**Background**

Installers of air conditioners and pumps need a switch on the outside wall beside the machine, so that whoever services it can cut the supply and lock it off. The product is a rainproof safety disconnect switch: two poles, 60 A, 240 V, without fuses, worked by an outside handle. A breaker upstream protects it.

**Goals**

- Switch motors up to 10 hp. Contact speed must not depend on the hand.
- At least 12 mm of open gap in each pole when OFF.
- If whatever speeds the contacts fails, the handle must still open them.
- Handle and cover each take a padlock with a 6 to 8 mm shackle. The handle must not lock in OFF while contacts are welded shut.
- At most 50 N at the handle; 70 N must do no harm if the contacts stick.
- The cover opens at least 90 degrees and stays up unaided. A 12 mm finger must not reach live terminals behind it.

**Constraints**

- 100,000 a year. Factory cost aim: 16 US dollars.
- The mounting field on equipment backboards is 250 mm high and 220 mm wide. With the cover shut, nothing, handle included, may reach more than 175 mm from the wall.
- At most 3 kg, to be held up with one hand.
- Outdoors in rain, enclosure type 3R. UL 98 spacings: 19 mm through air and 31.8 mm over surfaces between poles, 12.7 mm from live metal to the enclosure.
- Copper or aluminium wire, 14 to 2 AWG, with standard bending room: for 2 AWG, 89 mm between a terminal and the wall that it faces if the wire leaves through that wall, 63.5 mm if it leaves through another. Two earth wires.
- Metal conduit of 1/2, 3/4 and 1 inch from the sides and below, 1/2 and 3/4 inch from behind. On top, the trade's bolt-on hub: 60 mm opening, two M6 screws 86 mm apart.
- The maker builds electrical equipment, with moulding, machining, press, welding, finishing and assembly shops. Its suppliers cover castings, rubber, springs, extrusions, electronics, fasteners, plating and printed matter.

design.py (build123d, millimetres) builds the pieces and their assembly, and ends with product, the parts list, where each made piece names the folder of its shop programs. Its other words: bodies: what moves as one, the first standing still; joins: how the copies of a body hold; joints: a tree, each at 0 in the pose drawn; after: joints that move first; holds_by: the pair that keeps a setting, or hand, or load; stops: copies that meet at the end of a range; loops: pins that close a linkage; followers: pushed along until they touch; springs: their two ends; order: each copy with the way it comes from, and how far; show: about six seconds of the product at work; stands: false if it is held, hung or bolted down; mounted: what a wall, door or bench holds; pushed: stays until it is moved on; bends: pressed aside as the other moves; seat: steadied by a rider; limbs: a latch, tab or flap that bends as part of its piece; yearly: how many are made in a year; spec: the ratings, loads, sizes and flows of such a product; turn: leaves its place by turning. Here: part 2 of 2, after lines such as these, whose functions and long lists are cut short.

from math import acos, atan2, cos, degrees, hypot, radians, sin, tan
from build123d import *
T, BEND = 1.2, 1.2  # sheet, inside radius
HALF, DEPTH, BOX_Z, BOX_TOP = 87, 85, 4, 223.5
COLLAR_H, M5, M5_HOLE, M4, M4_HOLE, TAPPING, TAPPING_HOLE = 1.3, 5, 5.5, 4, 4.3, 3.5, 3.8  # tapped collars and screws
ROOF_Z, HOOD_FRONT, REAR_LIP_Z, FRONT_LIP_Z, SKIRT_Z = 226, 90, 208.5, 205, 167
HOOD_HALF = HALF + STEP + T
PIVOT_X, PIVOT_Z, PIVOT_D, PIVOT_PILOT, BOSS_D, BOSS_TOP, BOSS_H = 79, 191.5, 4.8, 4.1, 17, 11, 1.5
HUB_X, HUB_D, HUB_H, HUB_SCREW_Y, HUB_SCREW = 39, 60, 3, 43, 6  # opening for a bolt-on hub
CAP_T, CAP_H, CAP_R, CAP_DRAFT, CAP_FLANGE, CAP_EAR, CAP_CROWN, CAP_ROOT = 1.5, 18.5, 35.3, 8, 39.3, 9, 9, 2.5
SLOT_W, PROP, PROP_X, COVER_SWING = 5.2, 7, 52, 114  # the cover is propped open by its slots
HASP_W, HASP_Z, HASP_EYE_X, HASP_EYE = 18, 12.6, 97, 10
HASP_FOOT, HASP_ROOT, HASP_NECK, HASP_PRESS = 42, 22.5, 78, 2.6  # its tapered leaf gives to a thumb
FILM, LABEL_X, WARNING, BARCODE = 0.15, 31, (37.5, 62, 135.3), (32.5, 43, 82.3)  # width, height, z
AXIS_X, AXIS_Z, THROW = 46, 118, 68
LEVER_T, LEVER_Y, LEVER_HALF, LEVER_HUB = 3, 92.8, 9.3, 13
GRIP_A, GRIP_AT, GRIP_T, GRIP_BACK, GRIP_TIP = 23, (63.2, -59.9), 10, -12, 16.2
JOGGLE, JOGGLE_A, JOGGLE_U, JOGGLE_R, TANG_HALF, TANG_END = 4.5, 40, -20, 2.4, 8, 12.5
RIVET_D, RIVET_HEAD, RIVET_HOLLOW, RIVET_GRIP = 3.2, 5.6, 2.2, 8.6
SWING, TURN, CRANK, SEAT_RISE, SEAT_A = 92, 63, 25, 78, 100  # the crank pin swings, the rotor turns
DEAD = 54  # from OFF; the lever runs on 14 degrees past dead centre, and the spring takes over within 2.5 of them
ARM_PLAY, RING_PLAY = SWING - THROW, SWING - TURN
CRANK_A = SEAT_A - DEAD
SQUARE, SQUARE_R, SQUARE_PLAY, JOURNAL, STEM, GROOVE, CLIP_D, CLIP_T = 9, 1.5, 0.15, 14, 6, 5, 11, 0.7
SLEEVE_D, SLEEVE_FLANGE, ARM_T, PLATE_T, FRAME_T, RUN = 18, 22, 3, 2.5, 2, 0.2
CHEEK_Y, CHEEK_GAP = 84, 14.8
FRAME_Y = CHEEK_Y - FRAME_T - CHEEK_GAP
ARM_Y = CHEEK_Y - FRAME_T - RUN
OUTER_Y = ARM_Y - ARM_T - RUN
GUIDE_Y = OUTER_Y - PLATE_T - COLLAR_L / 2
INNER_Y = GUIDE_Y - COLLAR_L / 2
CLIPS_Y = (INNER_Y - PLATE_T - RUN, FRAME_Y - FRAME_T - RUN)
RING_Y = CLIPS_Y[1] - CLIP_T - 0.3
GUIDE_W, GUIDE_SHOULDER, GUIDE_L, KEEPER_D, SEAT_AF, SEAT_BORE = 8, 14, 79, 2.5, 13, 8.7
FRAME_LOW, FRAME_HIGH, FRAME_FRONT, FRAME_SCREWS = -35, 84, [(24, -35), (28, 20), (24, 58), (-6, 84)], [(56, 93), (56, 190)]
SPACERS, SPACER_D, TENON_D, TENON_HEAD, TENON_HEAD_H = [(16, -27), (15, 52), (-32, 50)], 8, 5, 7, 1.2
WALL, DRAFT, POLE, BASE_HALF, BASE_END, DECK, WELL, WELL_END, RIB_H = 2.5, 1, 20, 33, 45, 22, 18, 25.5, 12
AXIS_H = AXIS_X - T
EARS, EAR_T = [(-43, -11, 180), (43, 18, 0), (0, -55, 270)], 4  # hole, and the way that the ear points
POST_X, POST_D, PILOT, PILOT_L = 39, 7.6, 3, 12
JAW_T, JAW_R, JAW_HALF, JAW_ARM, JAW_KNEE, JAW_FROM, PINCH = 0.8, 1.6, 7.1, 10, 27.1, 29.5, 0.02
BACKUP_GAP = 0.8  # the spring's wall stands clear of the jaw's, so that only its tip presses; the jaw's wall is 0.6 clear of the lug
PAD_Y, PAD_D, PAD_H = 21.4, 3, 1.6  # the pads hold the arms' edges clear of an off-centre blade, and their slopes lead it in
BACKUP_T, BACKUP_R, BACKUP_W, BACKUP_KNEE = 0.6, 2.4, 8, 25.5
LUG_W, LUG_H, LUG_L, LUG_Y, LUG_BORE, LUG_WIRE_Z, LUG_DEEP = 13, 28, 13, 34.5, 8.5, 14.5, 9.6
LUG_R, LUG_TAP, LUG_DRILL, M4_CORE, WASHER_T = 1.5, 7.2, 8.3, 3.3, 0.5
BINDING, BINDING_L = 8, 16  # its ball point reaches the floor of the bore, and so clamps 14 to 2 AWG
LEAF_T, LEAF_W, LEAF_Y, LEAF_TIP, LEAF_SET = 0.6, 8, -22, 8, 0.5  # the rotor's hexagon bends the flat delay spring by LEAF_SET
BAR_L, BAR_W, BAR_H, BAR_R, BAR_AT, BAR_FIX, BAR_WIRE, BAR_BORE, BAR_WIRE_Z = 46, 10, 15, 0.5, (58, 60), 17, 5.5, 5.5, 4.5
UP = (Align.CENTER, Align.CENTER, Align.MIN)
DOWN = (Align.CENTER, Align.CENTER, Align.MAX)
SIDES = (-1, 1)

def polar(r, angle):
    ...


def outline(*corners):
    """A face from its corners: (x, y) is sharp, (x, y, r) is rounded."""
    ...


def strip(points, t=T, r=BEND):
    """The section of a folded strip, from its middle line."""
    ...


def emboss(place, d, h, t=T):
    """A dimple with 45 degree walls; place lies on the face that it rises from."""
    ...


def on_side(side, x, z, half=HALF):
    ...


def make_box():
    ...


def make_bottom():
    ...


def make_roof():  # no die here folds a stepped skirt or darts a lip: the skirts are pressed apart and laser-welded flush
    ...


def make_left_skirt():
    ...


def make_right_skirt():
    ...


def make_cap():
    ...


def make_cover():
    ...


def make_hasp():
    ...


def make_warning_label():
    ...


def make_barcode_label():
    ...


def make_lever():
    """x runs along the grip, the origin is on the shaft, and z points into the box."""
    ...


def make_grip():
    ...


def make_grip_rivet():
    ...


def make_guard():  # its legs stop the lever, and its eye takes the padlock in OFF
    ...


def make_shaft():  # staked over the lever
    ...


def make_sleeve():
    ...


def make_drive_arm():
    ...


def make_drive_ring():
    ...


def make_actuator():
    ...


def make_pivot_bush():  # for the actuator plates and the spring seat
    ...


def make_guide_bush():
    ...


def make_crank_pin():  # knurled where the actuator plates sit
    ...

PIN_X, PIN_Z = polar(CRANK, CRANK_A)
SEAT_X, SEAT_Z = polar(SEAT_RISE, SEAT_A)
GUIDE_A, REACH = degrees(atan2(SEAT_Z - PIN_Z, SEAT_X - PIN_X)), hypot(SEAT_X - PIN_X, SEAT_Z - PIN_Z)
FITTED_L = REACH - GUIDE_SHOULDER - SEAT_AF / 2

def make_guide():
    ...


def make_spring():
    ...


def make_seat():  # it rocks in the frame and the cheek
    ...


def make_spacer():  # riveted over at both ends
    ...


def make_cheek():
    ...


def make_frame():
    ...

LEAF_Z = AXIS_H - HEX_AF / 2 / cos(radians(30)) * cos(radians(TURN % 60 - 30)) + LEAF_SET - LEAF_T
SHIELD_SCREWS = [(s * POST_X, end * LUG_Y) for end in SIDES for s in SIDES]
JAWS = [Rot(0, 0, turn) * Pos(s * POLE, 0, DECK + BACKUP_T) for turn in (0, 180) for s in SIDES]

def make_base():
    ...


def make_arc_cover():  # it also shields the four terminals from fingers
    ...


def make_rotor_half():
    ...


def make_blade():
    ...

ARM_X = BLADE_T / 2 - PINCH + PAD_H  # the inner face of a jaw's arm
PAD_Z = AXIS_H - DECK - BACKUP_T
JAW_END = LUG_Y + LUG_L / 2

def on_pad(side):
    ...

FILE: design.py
def make_jaw():
    arm, wall, root = ARM_X + JAW_T / 2, JAW_HALF + JAW_T / 2, JAW_R + JAW_T
    tip, low, high = PAD_Y - JAW_ARM / 2, PAD_Z - JAW_ARM / 2, PAD_Z + JAW_ARM / 2
    with BuildPart() as jaw:
        with BuildSketch():
            add(strip([(arm, tip), (arm, JAW_KNEE), (wall, JAW_KNEE), (wall, JAW_END)], JAW_T, JAW_T))
        extrude(amount=high)
        with BuildSketch(Plane.YZ):
            add(outline((tip, low, JAW_ARM / 2 - 0.5), (JAW_FROM, low, 0.5), (JAW_FROM, root), (JAW_END, root),
                        (JAW_END, high, 2), (tip, high, JAW_ARM / 2 - 0.5)))
        extrude(amount=LUG_W, mode=Mode.INTERSECT)
        emboss(on_pad(1), PAD_D, PAD_H, JAW_T)
        mirror(about=Plane.YZ)
        with BuildSketch(Plane.XZ.offset(-JAW_END)):
            add(strip([(-wall, root + 1), (-wall, JAW_T / 2), (wall, JAW_T / 2), (wall, root + 1)], JAW_T, JAW_R))
        extrude(amount=JAW_END - JAW_FROM)
        with Locations((0, LUG_Y)):
            Cylinder(M4_HOLE / 2, JAW_T, align=UP, mode=Mode.SUBTRACT)
    return jaw.part


def make_jaw_spring():
    wall = JAW_HALF + JAW_T + BACKUP_GAP + BACKUP_T / 2
    tip, low, high = PAD_Y - 1, PAD_Z - BACKUP_W / 2, PAD_Z + BACKUP_W / 2
    with BuildPart() as spring:
        with BuildSketch():
            add(strip([(ARM_X + JAW_T, tip), (wall, BACKUP_KNEE), (wall, JAW_END)], BACKUP_T, 1.5 * BACKUP_R))
        extrude(amount=high)
        with BuildSketch(Plane.YZ):
            add(outline((tip - 1, low), (JAW_FROM, low, 1), (JAW_FROM, BACKUP_R), (JAW_END, BACKUP_R), (JAW_END, high, 2), (tip - 1, high)))
        extrude(amount=LUG_W, mode=Mode.INTERSECT)
        mirror(about=Plane.YZ)
        with BuildSketch(Plane.XZ.offset(-JAW_END)):
            add(strip([(-wall, BACKUP_R + 1), (-wall, -BACKUP_T / 2), (wall, -BACKUP_T / 2), (wall, BACKUP_R + 1)], BACKUP_T, BACKUP_R))
        extrude(amount=JAW_END - JAW_FROM)
        with Locations((0, LUG_Y)):
            Cylinder(M4_HOLE / 2, BACKUP_T, align=DOWN, mode=Mode.SUBTRACT)
    return spring.part


def make_delay_spring():
    with BuildPart() as leaf:
        with BuildSketch():
            add(outline((-LEAF_W / 2, -5, 1.5), (LEAF_W / 2, -5, 1.5), (LEAF_W / 2, LEAF_TIP - LEAF_Y, 1.5), (-LEAF_W / 2, LEAF_TIP - LEAF_Y, 1.5)))
            Circle(TAPPING_HOLE / 2, mode=Mode.SUBTRACT)
        extrude(amount=LEAF_T)
    return leaf.part


def drilled(place, d, deep):
    """A blind hole along z that ends in the drill's point."""
    with Locations(place):
        Cylinder(d / 2, deep, align=UP, mode=Mode.SUBTRACT)
        with Locations((0, 0, deep)):
            Cone(d / 2, 0, 0.3 * d, align=UP, mode=Mode.SUBTRACT)


def make_lug():  # its blind bore stops the wire short of the blade, and has a whole floor
    with BuildPart() as lug:
        with BuildSketch(Plane.XZ):
            RectangleRounded(LUG_W, LUG_H, LUG_R, align=(Align.CENTER, Align.MIN))
        extrude(amount=LUG_L / 2, both=True)
        drilled(Pos(0, LUG_L / 2, LUG_WIRE_Z) * Rot(90, 0, 0), LUG_BORE, LUG_DEEP)
        drilled(Location(), M4_CORE, LUG_DRILL)
        Cylinder(M4 / 2, LUG_TAP, align=UP, mode=Mode.SUBTRACT)
        with Locations((0, 0, LUG_WIRE_Z)):
            Cylinder(BINDING / 2, LUG_H, align=UP, mode=Mode.SUBTRACT)
    return lug.part


def make_ground_bar():  # its two screws earth the box through bare threads
    with BuildPart() as bar:
        with BuildSketch(Plane.YZ):
            RectangleRounded(BAR_W, BAR_H, BAR_R, align=(Align.CENTER, Align.MIN))
        extrude(amount=BAR_L / 2, both=True)
        with Locations([(s * BAR_FIX, 0) for s in SIDES]):
            Cylinder(M5_HOLE / 2, BAR_H, align=UP, mode=Mode.SUBTRACT)
        with Locations([(s * BAR_WIRE, 0, BAR_WIRE_Z) for s in SIDES]):
            Cylinder(BAR_BORE / 2, BAR_W, rotation=(90, 0, 0), mode=Mode.SUBTRACT)
            Cylinder(M5 / 2, BAR_H, align=UP, mode=Mode.SUBTRACT)
    return bar.part


def hex_screw(d, length, across, washer, high):
    """A slotted, indented hexagon washer head screw."""
    with BuildPart() as screw:
        with BuildSketch():
            RegularPolygon(across / 2, 6, major_radius=False)
        extrude(amount=high)
        Cone(across / 2 + 1.7 * high, across / 2, high, align=UP, mode=Mode.INTERSECT)
        Cylinder(washer / 2, 0.9, align=UP)
        with Locations((0, 0, high)):
            Cone(across / 2 - 1.6, across / 2 - 1, 0.6, align=DOWN, mode=Mode.SUBTRACT)
            Box(washer, 1.3, 1.8, align=DOWN, mode=Mode.SUBTRACT)
        Cylinder(d / 2, length, align=DOWN)
    return screw.part


def pan_screw(d, length, head, high):
    with BuildPart() as screw:
        Cylinder(head / 2, high, align=UP)
        fillet(screw.edges().sort_by(Axis.Z)[-1], high / 2)
        with Locations((0, 0, high)), PolarLocations(0, 2, 0, 180):
            Box(d, d / 5, high / 2, align=DOWN, mode=Mode.SUBTRACT)
        Cylinder(d / 2, length, align=DOWN)
    return screw.part


def set_screw(d, length, point):
    with BuildPart() as screw:
        Cylinder(d / 2, length, align=DOWN)
        fillet(screw.edges().sort_by(Axis.Z)[0], point)
        with BuildSketch():
            RegularPolygon(d / 4, 6, major_radius=False)
        extrude(amount=-d / 2, mode=Mode.SUBTRACT)
    return screw.part


def wave_washer(bore, outside):
    with BuildPart() as washer:
        Cylinder(outside / 2, WASHER_T, align=UP)
        Cylinder(bore / 2, WASHER_T, align=UP, mode=Mode.SUBTRACT)
    return washer.part


def make_e_clip():
    with BuildPart() as clip:
        with BuildSketch():
            Circle(CLIP_D / 2)
            Circle(GROOVE / 2, mode=Mode.SUBTRACT)
            Rectangle(CLIP_D, 4.1, align=(Align.MIN, Align.CENTER), mode=Mode.SUBTRACT)
        extrude(amount=CLIP_T)
    return clip.part


def on_shaft(y, angle=0, at=(0, 0)):
    """A place across the shaft, with z pointing from the right wall into the box."""
    return Plane.XZ.offset(-y).location * Pos(AXIS_X + at[0], AXIS_Z + at[1]) * Rot(0, 0, angle)


INTERIOR = Plane((T, 0, AXIS_Z), x_dir=(0, 1, 0), z_dir=(1, 0, 0)).location
ROTOR = INTERIOR * Pos(0, 0, AXIS_H) * Rot(TURN, 0, 0)
GRIP = on_shaft(LEVER_Y, GRIP_A) * Pos(*GRIP_AT, LEVER_T / 2 - JOGGLE)
GUIDE = on_shaft(GUIDE_Y, GUIDE_A, (PIN_X, PIN_Z))
SEAT = on_shaft(GUIDE_Y, GUIDE_A, (SEAT_X, SEAT_Z))
BUSHES = [*[on_shaft(y - (PLATE_T - FRAME_T) / 2) for y in (OUTER_Y, INNER_Y)],
          *[on_shaft(y, 0, (SEAT_X, SEAT_Z)) for y in (CHEEK_Y, FRAME_Y)]]
BAR = INTERIOR * Pos(BAR_AT[0], BAR_AT[1] - AXIS_Z)
LUG = Pos(0, LUG_Y, JAW_T)
UNDER_LUGS = [INTERIOR * place * Pos(0, LUG_Y, -BACKUP_T) * Rot(180, 0, 0) for place in JAWS]
ON_FRAME = [INTERIOR * Pos(y, z - AXIS_Z, FRAME_T) for y, z in FRAME_SCREWS]
ON_EARS = [INTERIOR * Pos(x, y, EAR_T) for x, y, way in EARS]
ON_BAR = [BAR * Pos(s * BAR_FIX, 0, BAR_H) for s in SIDES]
ON_WASHER = Pos(0, 0, WASHER_T)

if __name__ == "__main__":
    half, blade, actuator, clip = make_rotor_half(), make_blade(), make_actuator(), make_e_clip()
    jaw, backup, lug = make_jaw(), make_jaw_spring(), make_lug()
    pivot_screw, cap_screw = hex_screw(PIVOT_D, 9.5, 8, 9.8, 4.3), hex_screw(HUB_SCREW, 8, 9.5, 11.5, 5.5)
    tapping, mounting, lug_screw = pan_screw(TAPPING, 13, 6.6, 2.9), pan_screw(M5, 8, 9.5, 3.7), pan_screw(M4, 8, 8, 3.1)
    frame_screw, bar_screw, spacer = pan_screw(M5, 6, 9.5, 3.7), pan_screw(M5, 20, 9.5, 3.7), make_spacer()
    binding, earthing = set_screw(BINDING, BINDING_L, BINDING / 2 - 0.1), set_screw(M5, 12, 0.4)
    washer, lug_washer = wave_washer(5.3, 10), wave_washer(4.3, 9)
    pivot_bush = make_pivot_bush()
    assembly = Compound(children=[
        Location() * make_box(),  # Box-1
        Location() * make_bottom(),  # Bottom wall-1
        Location() * make_roof(),  # Roof-1
        Location() * make_left_skirt(),  # Left skirt-1
        Location() * make_right_skirt(),  # Right skirt-1
        Location() * make_cover(),  # Cover-1
        Location() * make_hasp(),  # Hasp-1
        Location() * make_guard(),  # Lever guard-1
        Pos(HUB_X, 0, ROOF_Z) * make_cap(),  # Hub cap-1
        *[Pos(HUB_X, s * HUB_SCREW_Y, ROOF_Z + CAP_T) * Rot(0, 0, 115) * cap_screw for s in SIDES],  # Cap screw
        *[on_side(s, PIVOT_X, PIVOT_Z, HOOD_HALF + BOSS_H) * Rot(0, 0, -20) * pivot_screw for s in SIDES],  # Pivot screw
        on_side(-1, LABEL_X, WARNING[2]) * make_warning_label(),  # Warning label-1
        on_side(-1, LABEL_X - 1, BARCODE[2]) * make_barcode_label(),  # Barcode label-1
        on_shaft(LEVER_Y, GRIP_A) * make_lever(),  # Lever-1
        GRIP * make_grip(),  # Grip-1
        GRIP * Pos(0, 0, -RIVET_GRIP / 2) * make_grip_rivet(),  # Grip rivet-1
        on_shaft(LEVER_Y) * make_shaft(),  # Shaft-1
        on_shaft(LEVER_Y - LEVER_T) * make_sleeve(),  # Bearing sleeve-1
        on_shaft(ARM_Y) * make_drive_arm(),  # Drive arm-1
        *[on_shaft(y, CRANK_A) * actuator for y in (OUTER_Y, INNER_Y)],  # Actuator plate
        on_shaft(GUIDE_Y, 0, (PIN_X, PIN_Z)) * make_crank_pin(),  # Crank pin-1
        *[place * pivot_bush for place in BUSHES],  # Pivot bush
        GUIDE * Pos(0, 0, -PLATE_T / 2) * make_guide_bush(),  # Guide bush-1
        *[on_shaft(y, 180) * clip for y in CLIPS_Y],  # E-clip
        GUIDE * make_guide(),  # Spring guide-1
        GUIDE * Pos(GUIDE_SHOULDER, 0) * Rot(0, 90, 0) * make_spring(),  # Operating spring-1
        SEAT * make_seat(),  # Spring seat-1
        Location() * make_frame(),  # Frame-1
        on_shaft(CHEEK_Y) * make_cheek(),  # Cheek-1

        *[on_shaft(GUIDE_Y, 0, place) * spacer for place in SPACERS],  # Spacer
        *[place * washer for place in ON_FRAME + ON_EARS + ON_BAR],  # Spring washer
        *[place * ON_WASHER * frame_screw for place in ON_FRAME],  # Frame screw
        on_shaft(RING_Y) * make_drive_ring(),  # Drive ring-1
        *[ROTOR * Rot(turn, 0, 0) * half for turn in (0, 180)],  # Rotor half
        *[ROTOR * Plane.YZ.offset(s * POLE).location * blade for s in SIDES],  # Blade
        INTERIOR * make_base(),  # Base-1
        INTERIOR * Pos(0, 0, AXIS_H) * make_arc_cover(),  # Arc cover-1
        INTERIOR * Pos(POST_X, LEAF_Y, LEAF_Z) * make_delay_spring(),  # Delay spring-1
        *[INTERIOR * place * jaw for place in JAWS],  # Jaw
        *[INTERIOR * place * backup for place in JAWS],  # Jaw spring
        *[INTERIOR * place * LUG * lug for place in JAWS],  # Lug
        *[place * lug_washer for place in UNDER_LUGS],  # Lug washer
        *[place * ON_WASHER * lug_screw for place in UNDER_LUGS],  # Lug screw

        *[INTERIOR * place * LUG * Pos(0, 0, LUG_H + 3) * binding for place in JAWS],  # Binding screw
        *[INTERIOR * Pos(x, y, AXIS_H + WALL) * tapping for x, y in SHIELD_SCREWS],  # Tapping screw
        INTERIOR * Pos(POST_X, LEAF_Y, LEAF_Z + LEAF_T) * tapping,  # Tapping screw-5
        *[place * ON_WASHER * mounting for place in ON_EARS],  # Base screw
        BAR * make_ground_bar(),  # Ground bar-1
        *[place * ON_WASHER * bar_screw for place in ON_BAR],  # Ground bar screw
        *[BAR * Pos(s * BAR_WIRE, 0, BAR_H + 3) * earthing for s in SIDES],  # Earth binding screw
    ])


def made(name, material, finish, **more):
    return {name: {"folder": name.lower().replace(" ", "_"), "material": material, "finish": finish, **more}}


def copies(name, first, last):
    return [f"{name}-{n}" for n in range(first, last + 1)]


def put(names, way, travel=30):
    return {"put": names, "from": way, "travel": travel}


def thread(d, pitch, start, end, male=False):
    return {"male": male, "d": d, "pitch": pitch, "from": list(start), "to": list(end)}


SHEET, PLAIN, HEADING, PBT, NYLON, ALLOY = "galvanised steel DX51D", "steel DC01", "cold-heading steel C10C", "PBT-GF30 V0", "PA6", "aluminium 6061-T6"
STRIP, STRONG = "stainless spring steel 301", "structural steel S355"
GREY, ZINC, TIN, BLACK = "#80857d paint", "zinc steel", "tin", "black plastic"
FRONT, BACK, LEFT, RIGHT, ABOVE, BELOW = [1, 0, 0], [-1, 0, 0], [0, -1, 0], [0, 1, 0], [0, 0, 1], [0, 0, -1]
ALONG_GUIDE, ALONG_GRIP, ACROSS_BLADE = ([x, 0, z] for x, z in (polar(1, GUIDE_A), polar(1, GRIP_A), polar(1, -TURN)))


def at(place):
    return list(place.position)


product = {
    "name": "Rainproof safety disconnect switch, 2 poles, 60 A, 240 V",
    "yearly": 100000,
    "pieces": {
        **made("Box", SHEET, GREY), **made("Bottom wall", SHEET, GREY), **made("Roof", SHEET, GREY),
        **made("Left skirt", SHEET, GREY), **made("Right skirt", SHEET, GREY), **made("Cover", SHEET, GREY),
        **made("Hasp", STRONG, GREY), **made("Lever guard", SHEET, GREY), **made("Hub cap", PLAIN, "#888a88 paint"),
        **made("Warning label", "PET", "white plastic"), **made("Barcode label", "PET", "white plastic"),
        **made("Lever", STRONG, GREY), **made("Grip", NYLON, BLACK), **made("Grip rivet", HEADING, ZINC, set=True),
        **made("Shaft", HEADING, ZINC, set=True), **made("Bearing sleeve", NYLON, BLACK), **made("Drive arm", STRONG, ZINC),
        **made("Actuator plate", STRONG, ZINC), **made("Crank pin", HEADING, ZINC),
        **made("Pivot bush", "POM-PTFE", "white plastic"), **made("Guide bush", "POM-PTFE", "white plastic"),
        **made("Spring guide", PLAIN, ZINC), **made("Operating spring", "spring steel", ZINC),
        **made("Spring seat", HEADING, ZINC), **made("Frame", STRONG, ZINC), **made("Drive ring", STRONG, ZINC),
        **made("Cheek", STRONG, ZINC), **made("Spacer", HEADING, ZINC, set=True),
        **made("Rotor half", PBT, "#a82a20 plastic"), **made("Blade", "copper", TIN),
        **made("Base", PBT, BLACK), **made("Arc cover", PBT, BLACK),
        **made("Delay spring", STRIP, "stainless steel", flexible=True),
        **made("Jaw", "copper", TIN, flexible=True),
        **made("Jaw spring", STRIP, "stainless steel", flexible=True),
        **made("Lug", ALLOY, TIN), **made("Ground bar", ALLOY, TIN),
        "Cap screw": {"bought": "slotted hexagon washer head screw M6x8", "finish": ZINC, "material": "steel", "grams": 3.5,
                      "threads": [thread(HUB_SCREW, 1, (0, 0, 0), (0, 0, -8), True)]},
        "Pivot screw": {"bought": "slotted hexagon washer head thread-forming screw No. 10-32 x 3/8", "finish": ZINC, "material": "steel",
                        "grams": 2.5, "threads": [thread(PIVOT_D, -0.8, (0, 0, 0), (0, 0, -9.5), True)]},
        "E-clip": {"bought": "DIN6799 5", "finish": ZINC},
        "Frame screw": {"bought": "ISO7045 M5x6"},
        "Base screw": {"bought": "ISO7045 M5x8"},
        "Ground bar screw": {"bought": "ISO7045 M5x20"},
        "Lug screw": {"bought": "ISO7045 M4x8"},
        "Spring washer": {"bought": "DIN137 M5", "finish": ZINC},
        "Lug washer": {"bought": "DIN137 M4", "finish": ZINC},
        "Binding screw": {"bought": "ball point wire-binding socket screw M8x16", "finish": ZINC, "material": "steel", "grams": 5,
                          "threads": [thread(BINDING, 1.25, (0, 0, 0), (0, 0, BINDING / 2 - BINDING_L), True)]},
        "Earth binding screw": {"bought": "ISO4026 M5x12", "finish": ZINC},
        "Tapping screw": {"bought": "TAPPING 3.5x13"},
    },
    "bodies": {
        "box": ["Box-1"],
        "cover": ["Cover-1"],
        "lever": ["Lever-1", "Grip-1", "Grip rivet-1", "Shaft-1", "Drive arm-1", "E-clip-1", "E-clip-2"],
        "actuator": ["Actuator plate-1", "Actuator plate-2", "Crank pin-1", "Pivot bush-1", "Pivot bush-2"],
        "guide": ["Spring guide-1", "Guide bush-1"],
        "seat": ["Spring seat-1"],
        "rotor": ["Rotor half-1", "Rotor half-2", "Blade-1", "Blade-2", "Drive ring-1"],
    },
    "joins": [
        *[[name, "Box-1", "weld"] for name in ("Bottom wall-1", "Lever guard-1", "Left skirt-1", "Right skirt-1", "Roof-1")],  # spot welds
        ["Hasp-1", "Bottom wall-1", "weld"],  # spot welds
        *[[name, "Roof-1", "weld"] for name in ("Left skirt-1", "Right skirt-1")],  # flush laser seams
        *[[name, "Box-1", "glue"] for name in ("Warning label-1", "Barcode label-1")],
        ["Grip rivet-1", "Grip-1", "stake"],
        ["Shaft-1", "Lever-1", "stake"],
        *[[name, plate, "stake"] for name in copies("Spacer", 1, 3) for plate in ("Frame-1", "Cheek-1")],
        *[["Crank pin-1", name, "press"] for name in copies("Actuator plate", 1, 2)],  # knurls in shaved holes
        ["Pivot bush-1", "Actuator plate-1", "press"],
        ["Pivot bush-2", "Actuator plate-2", "press"],
        ["Pivot bush-3", "Cheek-1", "press"],
        ["Pivot bush-4", "Frame-1", "press"],
        ["Guide bush-1", "Spring guide-1", "press"],
        ["Rotor half-1", "Rotor half-2", "weld"],  # ultrasonic
    ],
    "joints": [
        # the over-centre spring holds the crank pin at either end of the frame's slot, and the pin holds the lever by the drive arm
        {"name": "lever", "type": "hinge", "on": "box", "moves": "lever", "at": at(on_shaft(HALF)), "axis": LEFT, "range": [0, THROW],
         "after": {"snap": 0}, "holds_by": ["Drive arm-1", "Crank pin-1"]},
        # the spring throws the actuator ahead of the lever, by the play of the drive arm's notch
        {"name": "snap", "type": "hinge", "on": "lever", "moves": "actuator", "at": at(on_shaft(GUIDE_Y)), "axis": LEFT, "range": [0, ARM_PLAY],
         "after": {"lever": 0}},
        {"name": "rotor", "type": "hinge", "on": "box", "moves": "rotor", "at": at(ROTOR), "axis": LEFT, "range": [0, TURN]},
        {"name": "seat", "type": "hinge", "on": "box", "moves": "seat", "at": at(SEAT), "axis": LEFT},
        {"name": "guide", "type": "slide", "on": "seat", "moves": "guide", "at": at(SEAT), "axis": ALONG_GUIDE,
         "range": [0, REACH - SEAT_RISE + CRANK]},
        # the hasp's barb keeps the cover shut; freed, it swings up, then slides back on its slots into the notches of the side walls
        {"name": "cover", "type": "turn-slide", "on": "box", "moves": "cover", "at": [PIVOT_X, 0, PIVOT_Z], "axis": BACK, "about": LEFT,
         "range": {"turn": [0, COVER_SWING], "slide": [0, PROP]}, "after": {"hasp": HASP_PRESS, "cover.turn": 90}, "holds_by": ["Cover-1", "Box-1"]},
    ],
    # the rotor waits, held by the jaws or the delay spring, until the crank pin has crossed the drive ring's notch
    "followers": [{"joint": "rotor", "between": ["Drive ring-1", "Crank pin-1"], "pushed": True}],
    "loops": [{"between": ["guide", "actuator"], "at": at(GUIDE), "axis": LEFT}],
    "limbs": [{"name": "hasp", "of": "Hasp-1", "box": [[HASP_ROOT + 2, -HASP_FOOT, HASP_Z - T], [2 * DEPTH, HASP_FOOT, 2 * HASP_Z]],
               "at": [HASP_ROOT + 2, 0, HASP_Z], "axis": RIGHT, "range": [0, HASP_PRESS]}],
    "stops": [
        *[{"joint": "lever", "at": angle, "between": ["Lever-1", "Lever guard-1"]} for angle in (0, THROW)],
        *[{"joint": "snap", "at": angle, "between": ["Crank pin-1", "Drive arm-1"]} for angle in (0, ARM_PLAY)],
        *[{"joint": "rotor", "at": angle, "between": ["Drive ring-1", "Frame-1"]} for angle in (0, TURN)],
        {"joint": "hasp", "at": HASP_PRESS, "between": ["hasp", "Bottom wall-1"]},
    ],
    "bends": [*[["Delay spring-1", name] for name in copies("Rotor half", 1, 2)],
              ["Jaw-1", "Blade-1"], ["Jaw-2", "Blade-2"], ["Jaw-3", "Blade-2"], ["Jaw-4", "Blade-1"]],
    "springs": [{"copy": "Operating spring-1", "from": ["guide", at(GUIDE * Pos(GUIDE_SHOULDER, 0))],
                 "to": ["seat", at(GUIDE * Pos(GUIDE_SHOULDER + FITTED_L, 0))]}],
    "order": [
        {"put": ["Box-1"]},
        {"group": "bottom", "steps": [{"put": ["Bottom wall-1"]}, put(["Hasp-1"], ABOVE)]},
        put(["@bottom"], BELOW),
        put(["Lever guard-1"], RIGHT),
        {"group": "hood", "steps": [{"put": ["Roof-1"]}, put(["Left skirt-1"], LEFT), put(["Right skirt-1"], RIGHT)]},
        put(["@hood"], ABOVE, 70),  # the welded shell is painted next
        {"group": "toggle", "steps": [{"put": ["Spring guide-1"]}, put(["Guide bush-1"], LEFT), put(["Crank pin-1"], RIGHT),
                                      put(["Actuator plate-1"], RIGHT), put(["Pivot bush-1"], RIGHT),
                                      put(["Actuator plate-2"], LEFT), put(["Pivot bush-2"], LEFT),
                                      put(["Operating spring-1"], ALONG_GUIDE, 70),
                                      put(["Spring seat-1"], ALONG_GUIDE)]},
        # the mechanism is stacked on the bench, its pivots, notches and guide are greased, and the spacers are riveted over
        {"group": "mechanism", "steps": [{"put": ["Cheek-1"]}, put(["Pivot bush-3"], LEFT),
                                         put(copies("Spacer", 1, 3), LEFT), put(["Shaft-1"], RIGHT, 40),
                                         put(["Drive arm-1"], LEFT), put(["@toggle"], LEFT), put(["E-clip-1"], FRONT, 40),
                                         put(["Frame-1"], LEFT), put(["Pivot bush-4"], LEFT), put(["E-clip-2"], FRONT, 40)]},
        {"put": ["Bearing sleeve-1"], "path": [[0, 3, 0], [-60, 0, 0]]},
        {"group": "handle", "steps": [{"put": ["Lever-1"]}, put(["Grip-1"], ALONG_GRIP), put(["Grip rivet-1"], RIGHT)]},
        put(["@handle"], FRONT, 90),
        {"put": ["@mechanism"], "path": [[0, -15, 0], [0, 0, -6], [100, 0, 0]]},  # its shaft passes through sleeve and lever, and is staked
        put(copies("Spring washer", 1, 2), FRONT, 100),
        put(copies("Frame screw", 1, 2), FRONT, 100),
        {"group": "terminals", "steps": [{"put": copies("Jaw", 1, 4)}, put(copies("Lug", 1, 4), FRONT), put(copies("Jaw spring", 1, 4), BACK),
                                         put(copies("Lug washer", 1, 4), BACK), put(copies("Lug screw", 1, 4), BACK),
                                         put(copies("Binding screw", 1, 4), FRONT)]},
        {"group": "rotor", "steps": [{"put": ["Rotor half-2"]}, put(copies("Blade", 1, 2), ACROSS_BLADE), put(["Rotor half-1"], ACROSS_BLADE),
                                     put(["Drive ring-1"], RIGHT)]},
        # pads and blades get contact grease before the arc cover goes on
        {"group": "interior", "steps": [{"put": ["Base-1"]}, put(["@terminals"], FRONT), put(["Delay spring-1"], FRONT),
                                        put(["Tapping screw-5"], FRONT), put(["@rotor"], FRONT, 60),
                                        put(["Arc cover-1"], FRONT, 50), put(copies("Tapping screw", 1, 4), FRONT, 50)]},
        {"put": ["@interior"], "path": [[0, -8, 0], [100, 0, 0]]},
        put(["Ground bar-1"], FRONT, 100),
        put(copies("Spring washer", 3, 7), FRONT, 100),
        put(copies("Base screw", 1, 3) + copies("Ground bar screw", 1, 2) + copies("Earth binding screw", 1, 2), FRONT, 100),
        {"put": ["Cover-1"], "turn": {"at": [PIVOT_X, 0, PIVOT_Z], "axis": LEFT, "angle": 90}, "from": FRONT, "travel": 60},
        put(["Pivot screw-1"], LEFT),
        put(["Pivot screw-2"], RIGHT),
        put(["Hub cap-1"], ABOVE),
        put(copies("Cap screw", 1, 2), ABOVE),
        put(["Warning label-1", "Barcode label-1"], LEFT),
    ],
    "show": [
        {"move": {"lever": DEAD, "snap": 0}, "seconds": 1},  # the spring is charged to dead centre while the blades are still clear
        {"move": {"lever": THROW, "snap": ARM_PLAY}, "seconds": 0.2},  # the blades snap in
        {"move": {"lever": THROW, "snap": ARM_PLAY}, "seconds": 0.5},  # ON
        {"move": {"lever": DEAD - ARM_PLAY, "snap": ARM_PLAY}, "seconds": 1},
        {"move": {"lever": 0, "snap": 0}, "seconds": 0.2},  # the blades snap out
        {"move": {"hasp": HASP_PRESS}, "seconds": 0.3},
        {"move": {"cover.turn": 90}, "seconds": 1},
        {"move": {"cover.slide": PROP, "hasp": 0}, "seconds": 0.5},  # propped open
        {"move": {"cover.slide": 0, "hasp": HASP_PRESS}, "seconds": 0.5},
        {"move": {"cover.turn": 0}, "seconds": 0.8},
        {"move": {"hasp": 0}, "seconds": 0.2},
    ],
    "stands": False,
    "mounted": ["Box-1"],
    "spec": {"volts": 240, "ip": 24, "loads": [{"joint": "lever", "newtons": 70}], "size": [None, 196.9, 244.6], "grams": 2130},
}
